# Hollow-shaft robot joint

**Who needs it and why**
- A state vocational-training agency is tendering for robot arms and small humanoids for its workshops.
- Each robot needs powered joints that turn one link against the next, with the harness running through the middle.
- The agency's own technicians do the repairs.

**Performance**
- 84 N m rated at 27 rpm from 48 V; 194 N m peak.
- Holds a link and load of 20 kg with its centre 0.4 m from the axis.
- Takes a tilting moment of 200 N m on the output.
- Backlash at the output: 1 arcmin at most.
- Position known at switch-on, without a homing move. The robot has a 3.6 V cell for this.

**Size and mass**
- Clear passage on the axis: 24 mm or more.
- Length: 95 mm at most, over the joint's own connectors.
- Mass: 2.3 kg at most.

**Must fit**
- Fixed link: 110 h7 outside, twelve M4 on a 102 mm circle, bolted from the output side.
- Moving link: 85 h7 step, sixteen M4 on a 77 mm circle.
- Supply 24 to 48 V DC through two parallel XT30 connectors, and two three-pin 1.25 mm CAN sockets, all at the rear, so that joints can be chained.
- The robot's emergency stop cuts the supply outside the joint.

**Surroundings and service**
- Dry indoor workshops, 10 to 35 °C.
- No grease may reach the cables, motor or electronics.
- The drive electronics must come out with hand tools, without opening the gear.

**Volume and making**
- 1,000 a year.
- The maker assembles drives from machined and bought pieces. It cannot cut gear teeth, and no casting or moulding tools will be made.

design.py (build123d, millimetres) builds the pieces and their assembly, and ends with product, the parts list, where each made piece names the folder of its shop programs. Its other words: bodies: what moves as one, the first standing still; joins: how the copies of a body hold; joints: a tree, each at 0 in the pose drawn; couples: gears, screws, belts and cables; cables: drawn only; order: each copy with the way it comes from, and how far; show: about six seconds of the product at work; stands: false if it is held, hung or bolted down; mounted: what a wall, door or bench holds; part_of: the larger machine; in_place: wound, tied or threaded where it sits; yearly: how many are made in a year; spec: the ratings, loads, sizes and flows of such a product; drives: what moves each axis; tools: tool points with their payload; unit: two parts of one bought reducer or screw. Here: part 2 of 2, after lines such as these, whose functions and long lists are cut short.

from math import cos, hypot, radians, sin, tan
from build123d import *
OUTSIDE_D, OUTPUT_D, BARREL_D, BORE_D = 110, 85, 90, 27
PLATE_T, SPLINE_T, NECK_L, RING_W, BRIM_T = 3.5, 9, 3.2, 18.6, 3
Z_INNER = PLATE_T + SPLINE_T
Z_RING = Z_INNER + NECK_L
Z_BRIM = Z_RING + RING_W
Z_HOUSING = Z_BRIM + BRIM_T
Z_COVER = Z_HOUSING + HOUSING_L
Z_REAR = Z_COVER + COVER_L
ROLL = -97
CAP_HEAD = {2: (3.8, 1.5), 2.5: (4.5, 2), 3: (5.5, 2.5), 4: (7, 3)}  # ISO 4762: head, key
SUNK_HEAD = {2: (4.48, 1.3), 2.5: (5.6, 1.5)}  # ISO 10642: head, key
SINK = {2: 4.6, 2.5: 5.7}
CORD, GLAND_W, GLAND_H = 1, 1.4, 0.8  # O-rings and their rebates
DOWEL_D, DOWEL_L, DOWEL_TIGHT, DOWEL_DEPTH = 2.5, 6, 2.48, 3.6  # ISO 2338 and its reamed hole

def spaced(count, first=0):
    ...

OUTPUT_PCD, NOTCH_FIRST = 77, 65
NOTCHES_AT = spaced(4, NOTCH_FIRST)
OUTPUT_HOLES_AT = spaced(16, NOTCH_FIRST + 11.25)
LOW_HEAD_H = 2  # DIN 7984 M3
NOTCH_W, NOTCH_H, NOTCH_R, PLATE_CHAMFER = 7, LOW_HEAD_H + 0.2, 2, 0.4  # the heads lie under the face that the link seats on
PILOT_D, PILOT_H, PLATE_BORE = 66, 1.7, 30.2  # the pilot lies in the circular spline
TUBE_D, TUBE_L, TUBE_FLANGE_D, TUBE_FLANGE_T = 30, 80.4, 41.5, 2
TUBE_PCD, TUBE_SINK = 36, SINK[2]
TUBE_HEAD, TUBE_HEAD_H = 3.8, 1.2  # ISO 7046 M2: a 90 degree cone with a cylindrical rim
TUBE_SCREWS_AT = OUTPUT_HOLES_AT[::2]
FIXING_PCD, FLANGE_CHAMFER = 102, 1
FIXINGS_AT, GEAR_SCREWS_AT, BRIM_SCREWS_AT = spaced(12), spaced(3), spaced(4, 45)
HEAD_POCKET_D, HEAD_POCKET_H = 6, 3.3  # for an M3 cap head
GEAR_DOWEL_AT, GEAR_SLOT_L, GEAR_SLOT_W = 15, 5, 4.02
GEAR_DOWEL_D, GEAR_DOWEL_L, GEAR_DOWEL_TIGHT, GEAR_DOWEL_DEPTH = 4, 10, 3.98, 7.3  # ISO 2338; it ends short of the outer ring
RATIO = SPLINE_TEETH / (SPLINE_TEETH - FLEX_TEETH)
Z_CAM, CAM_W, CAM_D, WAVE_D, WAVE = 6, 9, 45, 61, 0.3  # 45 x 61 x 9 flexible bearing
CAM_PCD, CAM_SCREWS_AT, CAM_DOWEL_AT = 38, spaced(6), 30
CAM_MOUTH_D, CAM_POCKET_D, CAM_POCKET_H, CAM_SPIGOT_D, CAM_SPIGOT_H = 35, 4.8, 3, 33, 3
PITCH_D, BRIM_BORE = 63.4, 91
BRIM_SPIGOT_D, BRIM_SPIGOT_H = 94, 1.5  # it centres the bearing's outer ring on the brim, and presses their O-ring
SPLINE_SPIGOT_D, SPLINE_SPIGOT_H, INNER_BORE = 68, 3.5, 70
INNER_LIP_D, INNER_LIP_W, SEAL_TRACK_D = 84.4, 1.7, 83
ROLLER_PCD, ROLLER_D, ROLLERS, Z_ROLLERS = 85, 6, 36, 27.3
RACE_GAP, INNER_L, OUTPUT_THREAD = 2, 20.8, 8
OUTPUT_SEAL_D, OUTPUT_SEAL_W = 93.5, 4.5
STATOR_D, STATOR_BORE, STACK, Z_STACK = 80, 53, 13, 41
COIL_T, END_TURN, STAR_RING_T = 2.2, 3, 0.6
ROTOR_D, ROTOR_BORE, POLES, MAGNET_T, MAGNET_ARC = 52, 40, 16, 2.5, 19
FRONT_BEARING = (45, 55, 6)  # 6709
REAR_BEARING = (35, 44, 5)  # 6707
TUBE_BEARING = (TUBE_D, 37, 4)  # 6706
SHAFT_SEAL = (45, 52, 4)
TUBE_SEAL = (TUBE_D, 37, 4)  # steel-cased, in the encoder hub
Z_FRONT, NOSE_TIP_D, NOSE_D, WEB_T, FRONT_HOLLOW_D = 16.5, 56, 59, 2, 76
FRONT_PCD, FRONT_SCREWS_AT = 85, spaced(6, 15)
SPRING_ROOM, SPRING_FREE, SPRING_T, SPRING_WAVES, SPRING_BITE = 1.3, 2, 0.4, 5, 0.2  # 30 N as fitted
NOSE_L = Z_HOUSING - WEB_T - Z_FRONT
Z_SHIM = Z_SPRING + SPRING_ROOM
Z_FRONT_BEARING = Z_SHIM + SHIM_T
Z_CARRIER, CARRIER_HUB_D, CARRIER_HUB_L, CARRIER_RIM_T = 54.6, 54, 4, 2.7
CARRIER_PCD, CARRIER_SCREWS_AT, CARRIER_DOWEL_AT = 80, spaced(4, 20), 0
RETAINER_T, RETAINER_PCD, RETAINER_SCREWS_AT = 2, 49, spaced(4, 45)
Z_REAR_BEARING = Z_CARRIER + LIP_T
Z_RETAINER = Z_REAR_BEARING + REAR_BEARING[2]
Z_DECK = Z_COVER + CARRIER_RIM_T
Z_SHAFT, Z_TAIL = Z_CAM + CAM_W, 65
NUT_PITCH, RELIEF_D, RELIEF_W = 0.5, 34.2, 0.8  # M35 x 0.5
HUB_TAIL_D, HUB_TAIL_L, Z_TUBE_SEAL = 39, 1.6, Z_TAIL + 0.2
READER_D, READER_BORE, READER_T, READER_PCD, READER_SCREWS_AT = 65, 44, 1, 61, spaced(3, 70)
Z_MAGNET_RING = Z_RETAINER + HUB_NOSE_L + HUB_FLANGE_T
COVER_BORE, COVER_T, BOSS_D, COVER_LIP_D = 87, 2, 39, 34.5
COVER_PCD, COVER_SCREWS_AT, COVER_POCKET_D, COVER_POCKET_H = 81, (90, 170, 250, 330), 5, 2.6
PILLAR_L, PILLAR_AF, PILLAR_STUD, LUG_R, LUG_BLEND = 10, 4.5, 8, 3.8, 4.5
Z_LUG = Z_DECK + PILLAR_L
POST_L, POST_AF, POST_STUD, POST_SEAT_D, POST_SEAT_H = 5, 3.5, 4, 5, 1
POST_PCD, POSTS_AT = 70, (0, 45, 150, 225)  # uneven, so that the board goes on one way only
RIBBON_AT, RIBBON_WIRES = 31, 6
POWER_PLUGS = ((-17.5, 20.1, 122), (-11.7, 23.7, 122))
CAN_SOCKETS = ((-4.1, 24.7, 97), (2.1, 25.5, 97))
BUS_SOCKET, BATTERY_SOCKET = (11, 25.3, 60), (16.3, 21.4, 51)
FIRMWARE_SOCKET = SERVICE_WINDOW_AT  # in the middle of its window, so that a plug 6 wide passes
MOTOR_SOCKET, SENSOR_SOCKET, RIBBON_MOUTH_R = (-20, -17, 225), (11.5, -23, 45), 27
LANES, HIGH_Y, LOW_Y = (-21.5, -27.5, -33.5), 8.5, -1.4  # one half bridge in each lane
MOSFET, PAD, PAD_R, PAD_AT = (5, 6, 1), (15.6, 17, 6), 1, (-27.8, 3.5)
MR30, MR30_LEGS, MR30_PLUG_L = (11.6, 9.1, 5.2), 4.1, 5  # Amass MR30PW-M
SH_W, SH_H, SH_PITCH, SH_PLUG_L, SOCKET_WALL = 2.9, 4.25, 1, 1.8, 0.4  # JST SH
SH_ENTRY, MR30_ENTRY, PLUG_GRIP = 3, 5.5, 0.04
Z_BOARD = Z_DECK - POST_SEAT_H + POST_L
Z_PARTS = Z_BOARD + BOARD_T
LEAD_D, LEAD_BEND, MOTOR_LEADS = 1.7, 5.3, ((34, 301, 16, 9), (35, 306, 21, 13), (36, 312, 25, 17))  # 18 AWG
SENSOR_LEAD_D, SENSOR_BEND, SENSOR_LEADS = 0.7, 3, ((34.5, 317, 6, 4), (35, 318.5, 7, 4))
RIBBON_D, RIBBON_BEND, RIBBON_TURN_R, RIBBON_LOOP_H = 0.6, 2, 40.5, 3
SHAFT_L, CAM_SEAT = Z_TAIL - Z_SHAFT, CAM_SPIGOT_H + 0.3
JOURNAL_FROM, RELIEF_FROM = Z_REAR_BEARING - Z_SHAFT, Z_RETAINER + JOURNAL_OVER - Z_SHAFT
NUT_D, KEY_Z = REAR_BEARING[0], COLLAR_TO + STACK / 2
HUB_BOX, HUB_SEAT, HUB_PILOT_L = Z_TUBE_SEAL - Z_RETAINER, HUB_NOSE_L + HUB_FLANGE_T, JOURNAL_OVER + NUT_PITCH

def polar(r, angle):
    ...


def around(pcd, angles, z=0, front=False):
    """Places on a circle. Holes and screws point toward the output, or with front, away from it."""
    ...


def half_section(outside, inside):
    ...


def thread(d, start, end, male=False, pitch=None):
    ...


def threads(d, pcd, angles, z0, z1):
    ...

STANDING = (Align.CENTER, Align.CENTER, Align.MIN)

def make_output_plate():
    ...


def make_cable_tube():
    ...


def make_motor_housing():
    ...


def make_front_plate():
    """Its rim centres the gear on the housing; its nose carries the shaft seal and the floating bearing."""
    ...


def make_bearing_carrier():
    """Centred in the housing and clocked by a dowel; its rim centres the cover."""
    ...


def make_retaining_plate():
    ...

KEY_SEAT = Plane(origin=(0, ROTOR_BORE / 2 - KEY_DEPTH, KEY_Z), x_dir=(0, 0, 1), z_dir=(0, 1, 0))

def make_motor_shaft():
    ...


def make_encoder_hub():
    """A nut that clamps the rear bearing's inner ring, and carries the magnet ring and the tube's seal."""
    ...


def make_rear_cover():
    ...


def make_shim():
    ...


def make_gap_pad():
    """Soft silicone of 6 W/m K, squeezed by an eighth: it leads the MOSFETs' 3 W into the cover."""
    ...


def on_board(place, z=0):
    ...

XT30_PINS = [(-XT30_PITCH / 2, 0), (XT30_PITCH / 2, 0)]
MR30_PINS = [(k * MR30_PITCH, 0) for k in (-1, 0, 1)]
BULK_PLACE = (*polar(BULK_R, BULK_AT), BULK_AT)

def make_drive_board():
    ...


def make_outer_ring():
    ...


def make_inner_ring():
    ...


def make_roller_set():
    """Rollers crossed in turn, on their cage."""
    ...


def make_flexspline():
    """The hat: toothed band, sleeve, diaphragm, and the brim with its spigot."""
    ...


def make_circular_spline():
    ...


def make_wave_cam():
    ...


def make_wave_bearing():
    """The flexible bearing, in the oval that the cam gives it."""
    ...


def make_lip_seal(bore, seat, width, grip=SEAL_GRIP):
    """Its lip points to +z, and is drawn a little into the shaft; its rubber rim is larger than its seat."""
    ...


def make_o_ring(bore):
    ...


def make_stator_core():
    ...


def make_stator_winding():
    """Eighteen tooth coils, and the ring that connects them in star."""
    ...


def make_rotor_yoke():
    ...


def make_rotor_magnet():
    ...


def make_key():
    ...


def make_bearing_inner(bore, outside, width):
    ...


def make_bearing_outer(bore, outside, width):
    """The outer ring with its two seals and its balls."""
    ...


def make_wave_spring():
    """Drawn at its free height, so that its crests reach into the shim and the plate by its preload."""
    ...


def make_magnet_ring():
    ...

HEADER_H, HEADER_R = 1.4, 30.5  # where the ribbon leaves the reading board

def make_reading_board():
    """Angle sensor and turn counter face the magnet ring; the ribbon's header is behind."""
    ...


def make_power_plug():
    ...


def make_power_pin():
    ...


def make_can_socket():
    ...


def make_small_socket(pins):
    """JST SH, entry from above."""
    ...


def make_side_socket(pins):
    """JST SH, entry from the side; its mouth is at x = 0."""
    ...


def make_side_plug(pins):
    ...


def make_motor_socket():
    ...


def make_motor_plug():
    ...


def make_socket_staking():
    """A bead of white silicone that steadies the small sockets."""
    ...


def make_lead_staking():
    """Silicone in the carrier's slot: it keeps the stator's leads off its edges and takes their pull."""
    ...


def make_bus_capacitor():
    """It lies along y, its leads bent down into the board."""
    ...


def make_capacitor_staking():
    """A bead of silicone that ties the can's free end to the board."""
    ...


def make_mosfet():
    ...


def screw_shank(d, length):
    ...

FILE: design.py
def make_cap_screw(d, length, head_h=None):
    """ISO 4762, or with a lower head, DIN 7984."""
    (head, key), head_h = CAP_HEAD[d], head_h or d
    with BuildPart() as screw:
        revolve(half_section(screw_shank(d, length) + [(d, 0), (head, 0), (head, head_h, 0.1 * d)], [(0, head_h)]), Axis.Z)
        with BuildSketch(Plane.XY.offset(head_h)):
            RegularPolygon((key if head_h == d else key - 0.5) / 2, 6, major_radius=False)
        extrude(amount=-0.55 * head_h, mode=Mode.SUBTRACT)
    return screw.part


def make_sunk_screw(d, length):
    head, key = SUNK_HEAD[d]
    with BuildPart() as screw:
        revolve(half_section(screw_shank(d, length) + [(d, (d - head) / 2), (head, 0)], [(0, 0)]), Axis.Z)
        with BuildSketch():
            RegularPolygon(key / 2, 6, major_radius=False)
        extrude(amount=-0.4 * d, mode=Mode.SUBTRACT)
    return screw.part


def cross_recess(z):
    with BuildSketch(Plane.XY.offset(z)) as sketch:
        Rectangle(2.1, 0.5)
        Rectangle(0.5, 2.1)
    return sketch.sketch


def make_tube_screw():
    with BuildPart() as screw:
        revolve(half_section(screw_shank(2, 5) + [(2, -TUBE_HEAD_H), (TUBE_HEAD, (TUBE_HEAD - 2) / 2 - TUBE_HEAD_H), (TUBE_HEAD, 0)], [(0, 0)]), Axis.Z)
        extrude(cross_recess(0), -0.7, mode=Mode.SUBTRACT)
    return screw.part


def make_board_screw():
    with BuildPart() as screw:
        revolve(half_section(screw_shank(2, 5) + [(2, 0), (4, 0), (4, 0.7), (3.5, 1.25), (2.4, 1.6)], [(0, 1.6)]), Axis.Z)
        extrude(cross_recess(1.6), -1, mode=Mode.SUBTRACT)
    return screw.part


def make_spacer(d, across, length, stud, tapped):
    """Hexagon spacer, male and female."""
    with BuildPart() as spacer:
        with BuildSketch():
            RegularPolygon(across / 2, 6, major_radius=False)
        extrude(amount=length)
        revolve(half_section(screw_shank(d, stud) + [(d, 0)], [(0, 0)]), Axis.Z)
        with Locations((0, 0, length)):
            Hole(d / 2, tapped)
    return spacer.part


def make_dowel(d, length):
    with BuildPart() as dowel:
        Cylinder(d / 2, length, align=STANDING)
        chamfer(dowel.edges().filter_by(GeomType.CIRCLE), 0.1 * d)
    return dowel.part


# ======================================================================== assembly
LYING = Plane(origin=(40, 0, OUTSIDE_D / 2), x_dir=(0, -1, 0), z_dir=(-1, 0, 0)).location * Rot(0, 0, ROLL)


def at(z, flipped=False):
    return LYING * Pos(0, 0, z) * Rot(180 * flipped, 0, 0)


def ring_of(piece, pcd, angles, z, front=False):
    return [LYING * place * piece for place in around(pcd, angles, z, front)]


def seated(d):
    """How far a countersunk head lies under the face."""
    return (SINK[d] - SUNK_HEAD[d][0]) / 2


RIBBON_SOCKET = (*polar(RIBBON_MOUTH_R, RIBBON_AT), RIBBON_AT)
POST_TAP, PILLAR_HOLE = 4.2, 6.5

if __name__ == "__main__":
    o_ring, dowel, board_screw = make_o_ring(BRIM_BORE), make_dowel(DOWEL_D, DOWEL_L), make_board_screw()
    magnet, mosfet, power_plug, power_pin, can_socket = make_rotor_magnet(), make_mosfet(), make_power_plug(), make_power_pin(), make_can_socket()
    parts = at(Z_PARTS)
    assembly = Compound(children=[
        at(Z_HOUSING) * make_motor_housing(),  # Motor housing-1
        at(Z_STACK) * make_stator_core(),  # Stator core-1
        at(Z_STACK) * make_stator_winding(),  # Stator winding-1
        at(Z_CARRIER) * make_bearing_carrier(),  # Bearing carrier-1
        *ring_of(dowel, COVER_PCD, [CARRIER_DOWEL_AT], Z_COVER - DOWEL_DEPTH),  # Dowel-1
        *ring_of(make_sunk_screw(2.5, 8), CARRIER_PCD, CARRIER_SCREWS_AT, Z_DECK - seated(2.5)),  # Carrier screw
        at(Z_COVER) * make_lead_staking(),  # Lead staking-1
        at(Z_REAR_BEARING) * make_bearing_outer(*REAR_BEARING),  # Rear bearing outer-1
        at(Z_REAR_BEARING) * make_bearing_inner(*REAR_BEARING),  # Rear bearing inner-1
        at(Z_RETAINER) * make_retaining_plate(),  # Retaining plate-1
        *ring_of(make_sunk_screw(2, 6), RETAINER_PCD, RETAINER_SCREWS_AT, Z_RETAINER + RETAINER_T - seated(2)),  # Retainer screw
        at(Z_SHAFT) * make_motor_shaft(),  # Motor shaft-1
        at(Z_SHAFT) * KEY_SEAT.location * make_key(),  # Key-1
        at(Z_STACK) * make_rotor_yoke(),  # Rotor yoke-1
        *[at(Z_STACK) * Rot(0, 0, a) * magnet for a in spaced(POLES)],  # Rotor magnet
        at(Z_FRONT_BEARING) * make_bearing_outer(*FRONT_BEARING),  # Front bearing outer-1
        at(Z_FRONT_BEARING) * make_bearing_inner(*FRONT_BEARING),  # Front bearing inner-1
        at(Z_RETAINER) * make_encoder_hub(),  # Encoder hub-1
        at(Z_TUBE_SEAL + TUBE_SEAL[2], True) * make_lip_seal(*TUBE_SEAL),  # Tube seal-1
        at(Z_MAGNET_RING) * make_magnet_ring(),  # Magnet ring-1
        at(Z_FRONT) * make_front_plate(),  # Front plate-1
        at(Z_FRONT + SHAFT_SEAL[2], True) * make_lip_seal(*SHAFT_SEAL),  # Shaft seal-1
        at(Z_SHIM + SPRING_BITE - SPRING_FREE / 2) * make_wave_spring(),  # Wave spring-1
        at(Z_SHIM) * make_shim(),  # Shim-1
        *ring_of(make_sunk_screw(2, 8), FRONT_PCD, FRONT_SCREWS_AT, Z_FRONT + NOSE_L + seated(2), True),  # Front plate screw
        *ring_of(dowel, CAM_PCD, [CAM_DOWEL_AT], Z_SHAFT + DOWEL_DEPTH, True),  # Dowel-2
        at(Z_CAM) * make_wave_cam(),  # Wave cam-1
        at(Z_CAM) * make_wave_bearing(),  # Wave bearing-1
        *ring_of(make_cap_screw(2.5, 12), CAM_PCD, CAM_SCREWS_AT, Z_CAM + CAM_POCKET_H, True),  # Cam screw
        at(Z_CAM) * make_flexspline(),  # Flexspline-1
        at(PLATE_T) * make_circular_spline(),  # Circular spline-1
        at(Z_RING) * make_outer_ring(),  # Roller bearing outer ring-1
        at(Z_INNER) * make_inner_ring(),  # Roller bearing inner ring-1
        at(Z_ROLLERS) * make_roller_set(),  # Roller set-1
        at(Z_RING) * make_lip_seal(SEAL_TRACK_D, OUTPUT_SEAL_D, OUTPUT_SEAL_W, 0),  # Output seal-1
        *[at(z) * o_ring for z in (Z_BRIM - BRIM_SPIGOT_H - GLAND_H / 2, Z_HOUSING + GLAND_H / 2)],  # Brim O-ring
        at(Z_INNER + GLAND_H / 2) * make_o_ring(SPLINE_SPIGOT_D),  # Spline O-ring-1
        *ring_of(make_dowel(GEAR_DOWEL_D, GEAR_DOWEL_L), FIXING_PCD, [GEAR_DOWEL_AT], Z_HOUSING + GEAR_DOWEL_DEPTH, True),  # Gear dowel-1
        *ring_of(make_cap_screw(3, 8), FIXING_PCD, BRIM_SCREWS_AT, Z_HOUSING),  # Brim screw
        *ring_of(make_cap_screw(3, 12), OUTPUT_PCD, spaced(4, NOTCH_FIRST + 45), PLATE_T + HEAD_POCKET_H, True),  # Spline screw
        *ring_of(make_cap_screw(4, 30), FIXING_PCD, GEAR_SCREWS_AT, Z_RING, True),  # Gear screw
        at(PLATE_T + GLAND_H / 2) * make_o_ring(PILOT_D),  # Plate O-ring-1
        at(0) * make_output_plate(),  # Output plate-1
        at(TUBE_FLANGE_T + GLAND_H / 2) * make_o_ring(TUBE_D),  # Tube O-ring-1
        at(0) * make_cable_tube(),  # Cable tube-1
        *ring_of(make_tube_screw(), TUBE_PCD, TUBE_SCREWS_AT, (TUBE_SINK - 2) / 2 - TUBE_HEAD_H, True),  # Tube screw
        *ring_of(make_cap_screw(3, 16, LOW_HEAD_H), OUTPUT_PCD, NOTCHES_AT, NOTCH_H, True),  # Plate screw
        at(Z_DECK) * make_reading_board(),  # Reading board-1
        *ring_of(board_screw, READER_PCD, READER_SCREWS_AT, Z_DECK + READER_T),  # Board screw
        *ring_of(make_spacer(2, POST_AF, POST_L, POST_STUD, POST_TAP), POST_PCD, POSTS_AT, Z_DECK - POST_SEAT_H),  # Board post
        *ring_of(make_spacer(2.5, PILLAR_AF, PILLAR_L, PILLAR_STUD, PILLAR_HOLE), COVER_PCD, COVER_SCREWS_AT, Z_DECK),  # Cover pillar
        at(Z_BOARD) * make_drive_board(),  # Drive board-1
        *ring_of(board_screw, POST_PCD, POSTS_AT, Z_PARTS),  # Board screw
        *[parts * Pos(x, y) * mosfet for x in LANES for y in (HIGH_Y, LOW_Y)],  # MOSFET
        *[parts * on_board(place) * power_plug for place in POWER_PLUGS],  # Power plug
        *[parts * on_board(place) * Pos(*pin) * power_pin for place in POWER_PLUGS for pin in XT30_PINS],  # Power pin
        *[parts * on_board(place) * can_socket for place in CAN_SOCKETS],  # CAN socket
        parts * on_board(BUS_SOCKET) * make_small_socket(4),  # Bus socket-1
        parts * on_board(BATTERY_SOCKET) * make_small_socket(2),  # Battery socket-1
        parts * on_board(FIRMWARE_SOCKET) * make_small_socket(3),  # Firmware socket-1
        parts * make_socket_staking(),  # Socket staking-1
        parts * on_board(BULK_PLACE) * make_bus_capacitor(),  # Bus capacitor-1
        parts * on_board(BULK_PLACE) * make_capacitor_staking(),  # Capacitor staking-1
        parts * on_board(MOTOR_SOCKET) * make_motor_socket(),  # Motor socket-1
        parts * on_board(MOTOR_SOCKET) * make_motor_plug(),  # Motor plug-1
        parts * on_board(RIBBON_SOCKET) * make_side_socket(RIBBON_WIRES),  # Encoder socket-1
        parts * on_board(RIBBON_SOCKET) * make_side_plug(RIBBON_WIRES),  # Encoder plug-1
        parts * on_board(SENSOR_SOCKET) * make_side_socket(2),  # Thermistor socket-1
        parts * on_board(SENSOR_SOCKET) * make_side_plug(2),  # Thermistor plug-1
        at(Z_REAR - COVER_T - PAD[2]) * Pos(*PAD_AT) * make_gap_pad(),  # Gap pad-1
        at(Z_COVER) * make_rear_cover(),  # Rear cover-1
        at(Z_LUG) * make_bearing_outer(*TUBE_BEARING),  # Tube bearing outer-1
        at(Z_LUG) * make_bearing_inner(*TUBE_BEARING),  # Tube bearing inner-1
        *ring_of(make_cap_screw(2.5, 6), COVER_PCD, COVER_SCREWS_AT, Z_REAR - COVER_POCKET_H),  # Cover screw
    ])


# ======================================================================== product
def copies(name, count, first=1):
    return [f"{name}-{k}" for k in range(first, first + count)]


def world(point):
    return [round(v, 3) for v in (LYING * Pos(*point)).position]


def heading(way):
    return [round(v, 4) for v in (LYING * Pos(*way)).position - LYING.position]


def cable(d, finish, corners, bends):
    """A cable from corner to corner, with a bend of the given radius at each inner one."""
    ways = [(b - a).normalized() for a, b in zip(corners, corners[1:])]
    stations = [(corners[0], ways[0])]
    for corner, a, b, radius in zip(corners[1:], ways, ways[1:], bends):
        half = radians(a.get_angle(b)) / 2
        crown = corner + (b - a).normalized() * radius * (1 / cos(half) - 1)
        stations += [(corner - a * radius * tan(half), a), (crown, (a + b).normalized()), (corner + b * radius * tan(half), b)]
    stations.append((corners[-1], ways[-1]))
    return {"d": d, "finish": finish, "through": [["frame", world(point), heading(way)] for point, way in stations]}


def stator_lead(d, finish, lead, bend, terminal):
    """Up from the star ring through the carrier's slot, and in a bow over the board to its terminal, whose x points out of the plug."""
    r, angle, run, bow = lead
    foot, end = polar(r, angle), terminal.position
    corners = [Vector(*foot, Z_STACK + STACK + END_TURN), Vector(*foot, end.Z), (terminal * Pos(run, 0)).position, (terminal * Pos(-0.5, 0)).position]
    return cable(d, finish, corners, (bend, bow))


def ribbon_wire(side, finish):
    """From the reading board round the drive board's rim, with a service loop before its plug."""
    low, high, plug = Z_DECK + READER_T + HEADER_H / 2, Z_PARTS + SH_W / 2, RIBBON_MOUTH_R + SH_PLUG_L
    corners = ((HEADER_R + 1, low), (RIBBON_TURN_R, low), (RIBBON_TURN_R, high + RIBBON_LOOP_H), (RIBBON_TURN_R - 5, high + RIBBON_LOOP_H), (plug + 3, high), (plug - 0.5, high))
    return cable(RIBBON_D, finish, [Vector(r, side, z).rotate(Axis.Z, RIBBON_AT) for r, z in corners], [RIBBON_BEND] * 4)


MOTOR_TERMINALS = [on_board(MOTOR_SOCKET, Z_PARTS + MR30[2] / 2) * Pos(x, MR30_LEGS + MR30[1] + MR30_PLUG_L) * Rot(0, 0, 90) for x, _ in MR30_PINS]
SENSOR_TERMINALS = [on_board(SENSOR_SOCKET, Z_PARTS + SH_W / 2) * Pos(SH_PLUG_L, side * SH_PITCH) for side in (-0.5, 0.5)]
FRONT, REAR = heading((0, 0, -1)), heading((0, 0, 1))


def put(what, way, travel):
    return {"put": [what] if isinstance(what, str) else what, "from": way, "travel": travel}


def made(folder, material="aluminium 6061-T6", finish="natural anodised aluminium", **more):
    return {"folder": folder, "material": material, "finish": finish, **more}


def bought(name, finish, material, grams, **more):
    return {"bought": name, "finish": finish, "material": material, "grams": grams, **more}


def bearing(title, name, grams, seal="steel"):
    return {f"{title} outer": bought(name, seal, "bearing steel 100Cr6", 0.65 * grams), f"{title} inner": bought(name, "steel", "bearing steel 100Cr6", 0.35 * grams)}


GEAR = "strain wave reducer, hat type, size 25, 200/202 teeth, with crossed roller bearing"
MOTOR = "frameless motor 80 mm, 48 V 9.6 A, 0.143 N m/A, with winding thermistor"
ENCODER = "hollow magnetic absolute encoder kit, 17 bit, 65536 turns, 3.3 V"
XT30_NAME = "Amass XT30UPB-M power plug 15 A"
BLACK, WHITE = "blackened steel", "#eee8da plastic"
RTV = ("RTV silicone adhesive, neutral-curing (alkoxy), electronics grade, white", "#f2f0ea rubber", "silicone")  # it gives off no acid onto boards and winding

MAGNETS, MOSFETS = copies("Rotor magnet", POLES), copies("MOSFET", 6)
SOCKETS = [*copies("CAN socket", 2), "Bus socket-1", "Battery socket-1", "Firmware socket-1", "Motor socket-1", "Encoder socket-1", "Thermistor socket-1"]
GEAR_SET = ["Roller bearing outer ring-1", "Roller bearing inner ring-1", "Roller set-1", "Output seal-1"]

product = {
    "name": "Hollow-shaft strain wave robot joint, 110 mm",
    "yearly": 1000,
    "part_of": "robot arm or humanoid",
    "stands": False,
    "mounted": ["Motor housing-1"],  # the links' own bolts, twelve M4 into this flange and sixteen at the output, carry the peak torque
    "pieces": {
        "Output plate": made("output_plate"),
        "Cable tube": made("cable_tube"),  # here and on the motor shaft, the seal's track is hard anodised and polished
        "Motor housing": made("motor_housing", "aluminium 7075-T6"),
        "Front plate": made("front_plate"),
        "Bearing carrier": made("bearing_carrier"),
        "Retaining plate": made("retaining_plate"),
        "Motor shaft": made("motor_shaft", "aluminium 7075-T6", "#77736c anodised aluminium", threads=[thread(NUT_D, (0, 0, RELIEF_FROM + RELIEF_W), (0, 0, SHAFT_L), True, NUT_PITCH)]),
        "Encoder hub": made("encoder_hub", threads=[thread(NUT_D, (0, 0, HUB_PILOT_L), (0, 0, HUB_BOX), False, NUT_PITCH)]),
        "Rear cover": made("rear_cover"),
        "Shim": made("shim", "stainless steel 304", "stainless steel"),
        "Gap pad": made("gap_pad", "silicone", "#7f9cc0 rubber"),
        "Drive board": made("drive_board", "FR4", "black plastic"),
        "Flexspline": bought(GEAR, "steel", "alloy steel 42CrMo4", 110),
        "Circular spline": bought(GEAR, "steel", "ductile iron", 150),
        "Wave cam": bought(GEAR, "steel", "alloy steel 42CrMo4", 50),
        "Wave bearing": bought(GEAR, "steel", "bearing steel 100Cr6", 45),
        "Roller bearing outer ring": bought(GEAR, BLACK, "bearing steel 100Cr6", 440, threads=threads(3, FIXING_PCD, BRIM_SCREWS_AT, RING_W, RING_W - 6)),
        "Roller bearing inner ring": bought(GEAR, BLACK, "bearing steel 100Cr6", 220,
                                            threads=threads(4, OUTPUT_PCD, OUTPUT_HOLES_AT, 0, OUTPUT_THREAD) + threads(3, OUTPUT_PCD, spaced(8, NOTCH_FIRST), 0, OUTPUT_THREAD)),
        "Roller set": bought(GEAR, "steel", "bearing steel 100Cr6", 46),
        "Output seal": bought(GEAR, "#3a2622 rubber", "rubber FKM", 9),
        "Stator core": bought(MOTOR, "#55595e steel", "electrical steel M270-35A", 175),  # insulated laminations, 0.35 thick
        "Stator winding": bought(MOTOR, "copper", "copper", 105),
        "Rotor yoke": bought(MOTOR, "steel", "steel C45", 48),
        "Rotor magnet": bought(MOTOR, "nickel", "NdFeB", 2),
        "Magnet ring": bought(ENCODER, "#2b2624 plastic", "bonded ferrite", 3),
        "Reading board": bought(ENCODER, "#1f6a3a plastic", "FR4", 5),
        **bearing("Front bearing", "ball bearing 6709-2RS C3 45x55x6", 25),
        **bearing("Rear bearing", "ball bearing 6707-2RS C3 35x44x5", 15),
        **bearing("Tube bearing", "ball bearing 6706-2RS 30x37x4", 7, "black rubber"),
        "Shaft seal": bought("radial shaft seal 45x52x4 FKM", "#3a2622 rubber", "rubber FKM", 3),
        "Tube seal": bought("radial shaft seal 30x37x4 FKM, steel-cased", "#3a2622 rubber", "rubber FKM", 2),
        "Brim O-ring": {"bought": f"ORING {BRIM_BORE}x{CORD}", "material": "rubber NBR"},
        "Spline O-ring": {"bought": f"ORING {SPLINE_SPIGOT_D}x{CORD}", "material": "rubber NBR"},
        "Plate O-ring": {"bought": f"ORING {PILOT_D}x{CORD}", "material": "rubber NBR"},
        "Tube O-ring": {"bought": f"ORING {TUBE_D}x{CORD}", "material": "rubber NBR"},
        "Lead staking": bought(*RTV, 0.3),
        "Socket staking": bought(*RTV, 0.3),
        "Capacitor staking": bought(*RTV, 0.04),
        "Wave spring": bought("wave spring washer 51x54.6x0.4, 5 waves", "steel", "spring steel", 0.9, flexible=True),
        "Key": bought("parallel key DIN 6885 A 3x3x8", "steel", "steel C45", 0.5),
        "Dowel": {"bought": f"ISO2338 {DOWEL_D}x{DOWEL_L}"},
        "Gear dowel": {"bought": f"ISO2338 {GEAR_DOWEL_D}x{GEAR_DOWEL_L}"},
        "Gear screw": {"bought": "ISO4762 M4x30", "finish": BLACK},
        "Brim screw": {"bought": "ISO4762 M3x8", "finish": BLACK},
        "Spline screw": {"bought": "ISO4762 M3x12", "finish": BLACK},
        "Cam screw": {"bought": "ISO4762 M2.5x12", "finish": BLACK},
        "Cover screw": {"bought": "ISO4762 M2.5x6", "finish": BLACK},
        "Carrier screw": {"bought": "ISO10642 M2.5x8"},
        "Front plate screw": {"bought": "ISO10642 M2x8"},
        "Retainer screw": {"bought": "ISO10642 M2x6"},
        "Board screw": {"bought": "ISO7045 M2x5", "finish": BLACK},
        "Plate screw": bought("low head cap screw DIN 7984 M3x16", "stainless steel", "stainless steel 304", 1.1, threads=[thread(3, (0, 0, 0), (0, 0, -16), True)]),
        "Tube screw": bought("countersunk cross screw ISO 7046 M2x5", "zinc steel", "cold-heading steel C10C", 0.15, threads=[thread(2, (0, 0, -TUBE_HEAD_H), (0, 0, -5), True)]),
        "Board post": bought("brass hexagon spacer M2x5+4", "brass", "brass C360", 0.45,
                             threads=[thread(2, (0, 0, 0), (0, 0, -POST_STUD), True), thread(2, (0, 0, POST_L), (0, 0, POST_L - POST_TAP))]),
        "Cover pillar": bought("brass hexagon spacer M2.5x10+8", "brass", "brass C360", 1.5,
                               threads=[thread(2.5, (0, 0, 0), (0, 0, -PILLAR_STUD), True), thread(2.5, (0, 0, PILLAR_L), (0, 0, PILLAR_L - PILLAR_HOLE))]),
        "MOSFET": bought("MOSFET BSC040N10NS5 100 V 4 mOhm", "black plastic", "bakelite", 0.1),
        "Bus capacitor": bought("electrolytic capacitor 100 uF 80 V 105 C, 0.12 Ohm, 8x20", "black plastic", "aluminium 1050-H14", 1.6),
        "Power plug": bought(XT30_NAME, "#e8960f plastic", "PA6", 0.4),
        "Power pin": bought(XT30_NAME, "gold", "brass C360", 0.3),
        "CAN socket": bought("Molex PicoBlade 53047-0310 socket, 3 pins", WHITE, "PA6", 0.1),
        "Bus socket": bought("JST BM04B-SRSS socket, 4 pins", WHITE, "PA6", 0.1),
        "Battery socket": bought("JST BM02B-SRSS socket, 2 pins", WHITE, "PA6", 0.1),
        "Firmware socket": bought("JST BM03B-SRSS socket, 3 pins", WHITE, "PA6", 0.1),
        "Motor socket": bought("Amass MR30PW-M socket 15 A, 3 pins", "#e8960f plastic", "PA6", 1.6),
        "Motor plug": bought("Amass MR30-F plug 15 A, 3 pins", "#e8960f plastic", "PA6", 1.2),
        "Encoder socket": bought("JST SM06B-SRSS socket, 6 pins", WHITE, "PA6", 0.1),
        "Encoder plug": bought("JST SHR-06V plug, 6 pins", WHITE, "PA6", 0.1),
        "Thermistor socket": bought("JST SM02B-SRSS socket, 2 pins", WHITE, "PA6", 0.1),
        "Thermistor plug": bought("JST SHR-02V plug, 2 pins", WHITE, "PA6", 0.1),
    },
    # Balls and rollers go with one of their rings, and the whole wave bearing with the cam, though its outer ring stands with the flexspline
    "bodies": {
        "frame": [],
        "output": ["Output plate-1", "Cable tube-1", "Circular spline-1", "Roller bearing inner ring-1", "Roller set-1", "Spline O-ring-1", "Plate O-ring-1", "Tube O-ring-1", "Tube bearing inner-1",
                   *copies("Tube screw", 8), *copies("Plate screw", 4), *copies("Spline screw", 4)],
        "rotor": ["Motor shaft-1", "Key-1", "Rotor yoke-1", *MAGNETS, "Front bearing inner-1", "Rear bearing inner-1", "Tube seal-1", "Encoder hub-1", "Magnet ring-1",
                  "Dowel-2", "Wave cam-1", "Wave bearing-1", *copies("Cam screw", 6)],
    },

    "joins": [
        # Shrunk in wet, with heat-curing epoxy of Tg 130 C on stack and groove. Cured at 100 C, it fills what gap there is and stays pressed in service
        ["Stator core-1", "Motor housing-1", "press"], ["Stator core-1", "Motor housing-1", "glue"],
        ["Rotor yoke-1", "Motor shaft-1", "glue"], ["Magnet ring-1", "Encoder hub-1", "glue"], ["Tube bearing outer-1", "Rear cover-1", "glue"],
        ["Front bearing inner-1", "Motor shaft-1", "glue"],  # cured at 60 C. The rear bearing's inner ring is a push fit, clamped by the hub
        ["Dowel-1", "Motor housing-1", "press"], ["Dowel-2", "Motor shaft-1", "press"], ["Key-1", "Motor shaft-1", "press"],
        ["Gear dowel-1", "Motor housing-1", "press"],
        ["Shaft seal-1", "Front plate-1", "press"], ["Tube seal-1", "Encoder hub-1", "press"],
        ["Socket staking-1", "Drive board-1", "glue"], ["Lead staking-1", "Bearing carrier-1", "glue"],
        ["Capacitor staking-1", "Drive board-1", "glue"], ["Capacitor staking-1", "Bus capacitor-1", "glue"],
        ["Gap pad-1", "Rear cover-1", "glue"],  # it clings by its own tack and peels off
        ["Front plate-1", "Motor housing-1", "glue"],  # flange sealant round the six screws keeps the grease from the motor; it parts again
        # Removable threadlocker, which also seals the threads of the hub and the tube screws. Every other screw and spacer has it too, unlisted
        ["Encoder hub-1", "Motor shaft-1", "glue"],
        *[[screw, "Motor shaft-1", "glue"] for screw in copies("Cam screw", 6)],
        *[[screw, "Output plate-1", "glue"] for screw in copies("Tube screw", 8)],
        *[[part, "Drive board-1", "solder"] for part in [*MOSFETS, *SOCKETS, *copies("Power pin", 4), "Bus capacitor-1"]],
        # Plugged in, and pulled by hand once the cover is off; their contacts grip
        *[[f"{name} plug-1", f"{name} socket-1", "press"] for name in ("Motor", "Encoder", "Thermistor")],
    ],
    "joints": [
        {"name": "output", "type": "hinge", "on": "frame", "moves": "output", "at": world((0, 0, Z_ROLLERS)), "axis": FRONT},
        {"name": "rotor", "type": "hinge", "on": "frame", "moves": "rotor", "at": world((0, 0, Z_STACK + STACK / 2)), "axis": FRONT},
    ],
    "couples": [{"follows": "rotor", "drive": "output", "ratio": RATIO, "between": ["Wave bearing-1", "Circular spline-1"], "unit": True}],
    # 9.6 A x 0.143 N m/A x 101 x 0.65 gives 90 N m, and the peak takes about 20 A. 162 degrees a second is the rated 27 rpm; the peak is 36
    "drives": [{"joint": "output", "by": ["Stator core-1", "Rotor yoke-1"], "rated": 84, "peak": 194, "speed": 162, "brake": False}],
    "tools": [{"on": "Output plate-1", "at": world((0, 0, 0)), "payload_kg": 20}],
    # Rails
    #   VBUS  24 to 48 V, 11.1 A, 20 A peak: to either XT30, and on from the other. Its fuse, stop contactor with precharge and braking clamp are the robot's
    #         Ten 10 uF ceramics take the ripple at 40 kHz. 100 uF behind 0.22 Ohm and an SMCJ51A hold a hard switch-on under 75 V
    #   AUX   VBUS through a 1 A fuse, on the four-pin socket
    #   +12V  0.3 A: LM5164 from VBUS, for the gate drivers
    #   +3V3  0.3 A: AP63203 from +12V, for controller, CAN, current amplifiers and encoder
    #   VBAT  3.6 V, 46 uA, for the turn count: from the user's cell on the battery socket, through 1 kOhm and a diode that bars charging
    # Motor: three half bridges of 100 V MOSFETs with LM2105 drivers and 2 mOhm shunts; three 18 AWG leads, MR30 plug (30 A peak)
    # Winding thermistor: controller input PB1; two leads, SH plug
    # Encoder: SPI1, with +3V3 and VBAT; six-wire ribbon, SH plug
    # Bus: SN65HVD230 on both CAN sockets and the four-pin socket; the 120 Ohm ends are the robot's. So is the stop button: it opens VBUS
    "cables": [
        *[stator_lead(LEAD_D, f"{colour} rubber", lead, LEAD_BEND, terminal) for colour, lead, terminal in zip(("red", "yellow", "black"), MOTOR_LEADS, MOTOR_TERMINALS)],
        *[stator_lead(SENSOR_LEAD_D, "white rubber", lead, SENSOR_BEND, terminal) for lead, terminal in zip(SENSOR_LEADS, SENSOR_TERMINALS)],
        *[ribbon_wire((k - (RIBBON_WIRES - 1) / 2) * SH_PITCH, f"{colour} rubber") for k, colour in enumerate(("red", "black", "yellow", "green", "blue", "white"))],
    ],
    "order": [
        {"put": ["Motor housing-1"]},
        put(["Stator core-1", "Stator winding-1"], FRONT, 30),
        put("Dowel-1", REAR, 10),
        put("Gear dowel-1", FRONT, 15),
        {"group": "carrier", "steps": [
            {"put": ["Bearing carrier-1"]},
            put(["Rear bearing outer-1", "Rear bearing inner-1"], REAR, 15),
            put("Retaining plate-1", REAR, 15),
            put(copies("Retainer screw", 4), REAR, 15)]},
        put("@carrier", REAR, 20),  # the stator's plugs go through its slot, and hang outside the rim until the board is on
        put(copies("Carrier screw", 4), REAR, 15),
        {"group": "shaft", "steps": [
            {"put": ["Motor shaft-1"]},
            put("Key-1", heading((0, 1, 0)), 10),
            put(["Rotor yoke-1", *MAGNETS], REAR, 35),
            put(["Front bearing outer-1", "Front bearing inner-1"], FRONT, 30),
            put("Dowel-2", FRONT, 10)]},
        put("@shaft", FRONT, 40),
        {"group": "hub", "steps": [{"put": ["Encoder hub-1"]}, put("Magnet ring-1", REAR, 10)]},
        put("@hub", REAR, 15),
        {"group": "front", "steps": [
            {"put": ["Front plate-1"]},
            put("Shaft seal-1", FRONT, 10),
            put("Wave spring-1", REAR, 25),
            put("Shim-1", REAR, 25)]},
        put("@front", FRONT, 35),
        put(copies("Front plate screw", 6), FRONT, 35),
        put("Brim O-ring-2", FRONT, 40),
        {"group": "gear", "steps": [
            {"put": GEAR_SET},
            put("Brim O-ring-1", REAR, 10),
            put("Flexspline-1", REAR, 35),
            put(copies("Brim screw", 4), REAR, 15),
            put("Spline O-ring-1", FRONT, 15),
            put("Circular spline-1", FRONT, 20),
            put(copies("Spline screw", 4), FRONT, 20)]},
        put("@gear", FRONT, 45),  # with about 12 g of grease, not drawn
        put(copies("Gear screw", 3), FRONT, 50),
        put(["Wave cam-1", "Wave bearing-1"], FRONT, 20),  # through the flexspline's toothed mouth, turned slowly until the mesh is centred
        put(copies("Cam screw", 6), FRONT, 25),
        put("Plate O-ring-1", FRONT, 10),
        {"group": "output", "steps": [
            {"put": ["Output plate-1"]},
            put("Tube O-ring-1", FRONT, 10),
            put("Cable tube-1", FRONT, 90),
            put(copies("Tube screw", 8), FRONT, 10)]},
        put("@output", FRONT, 90),
        put(copies("Plate screw", 4), FRONT, 25),
        put("Tube seal-1", REAR, 25),  # greased, in full view, up the ramp at the tube's end
        put("Reading board-1", REAR, 25),
        put(copies("Board screw", 3), REAR, 25),
        put(copies("Board post", 4) + copies("Cover pillar", 4), REAR, 30),
        {"group": "board", "steps": [
            {"put": ["Drive board-1"]},
            put(MOSFETS + SOCKETS, REAR, 10),
            put(copies("Power plug", 2) + copies("Power pin", 4) + ["Bus capacitor-1"], REAR, 15),
            {"put": ["Socket staking-1"], "in_place": "poured"},
            {"put": ["Capacitor staking-1"], "in_place": "poured"}]},
        put("@board", REAR, 20),
        put(copies("Board screw", 4, 4), REAR, 20),
        put("Motor plug-1", heading((*polar(1, MOTOR_SOCKET[2] + 90), 0)), 25),
        put("Encoder plug-1", heading((*polar(1, RIBBON_AT), 0)), 20),
        {"put": ["Thermistor plug-1"], "path": [heading((*polar(SH_ENTRY + 1, SENSOR_SOCKET[2]), 0)), heading((0, 0, 10))]},
        {"put": ["Lead staking-1"], "in_place": "poured"},  # through the board's notch, once the leads lie in place
        {"group": "cover", "steps": [
            {"put": ["Rear cover-1"]},
            put(["Tube bearing outer-1", "Tube bearing inner-1"], FRONT, 25),
            put("Gap pad-1", FRONT, 25)]},
        put("@cover", REAR, 25),
        put(copies("Cover screw", 4), REAR, 15),
    ],
    "show": [{"move": {"output": 180}, "seconds": 1.8}, {"move": {"output": -90}, "seconds": 2.4}, {"move": {"output": 0}, "seconds": 1.4}],
    "spec": {
        "size": [None, OUTSIDE_D, OUTSIDE_D],
        "grams": 2000,
        "volts": 48,
        "mates": [["Output plate-1", f"PCD {OUTPUT_PCD}"], ["Motor housing-1", f"PCD {FIXING_PCD}"]],
        "loads": [{"joint": "output", "newton_metres": 194}],
    },
}
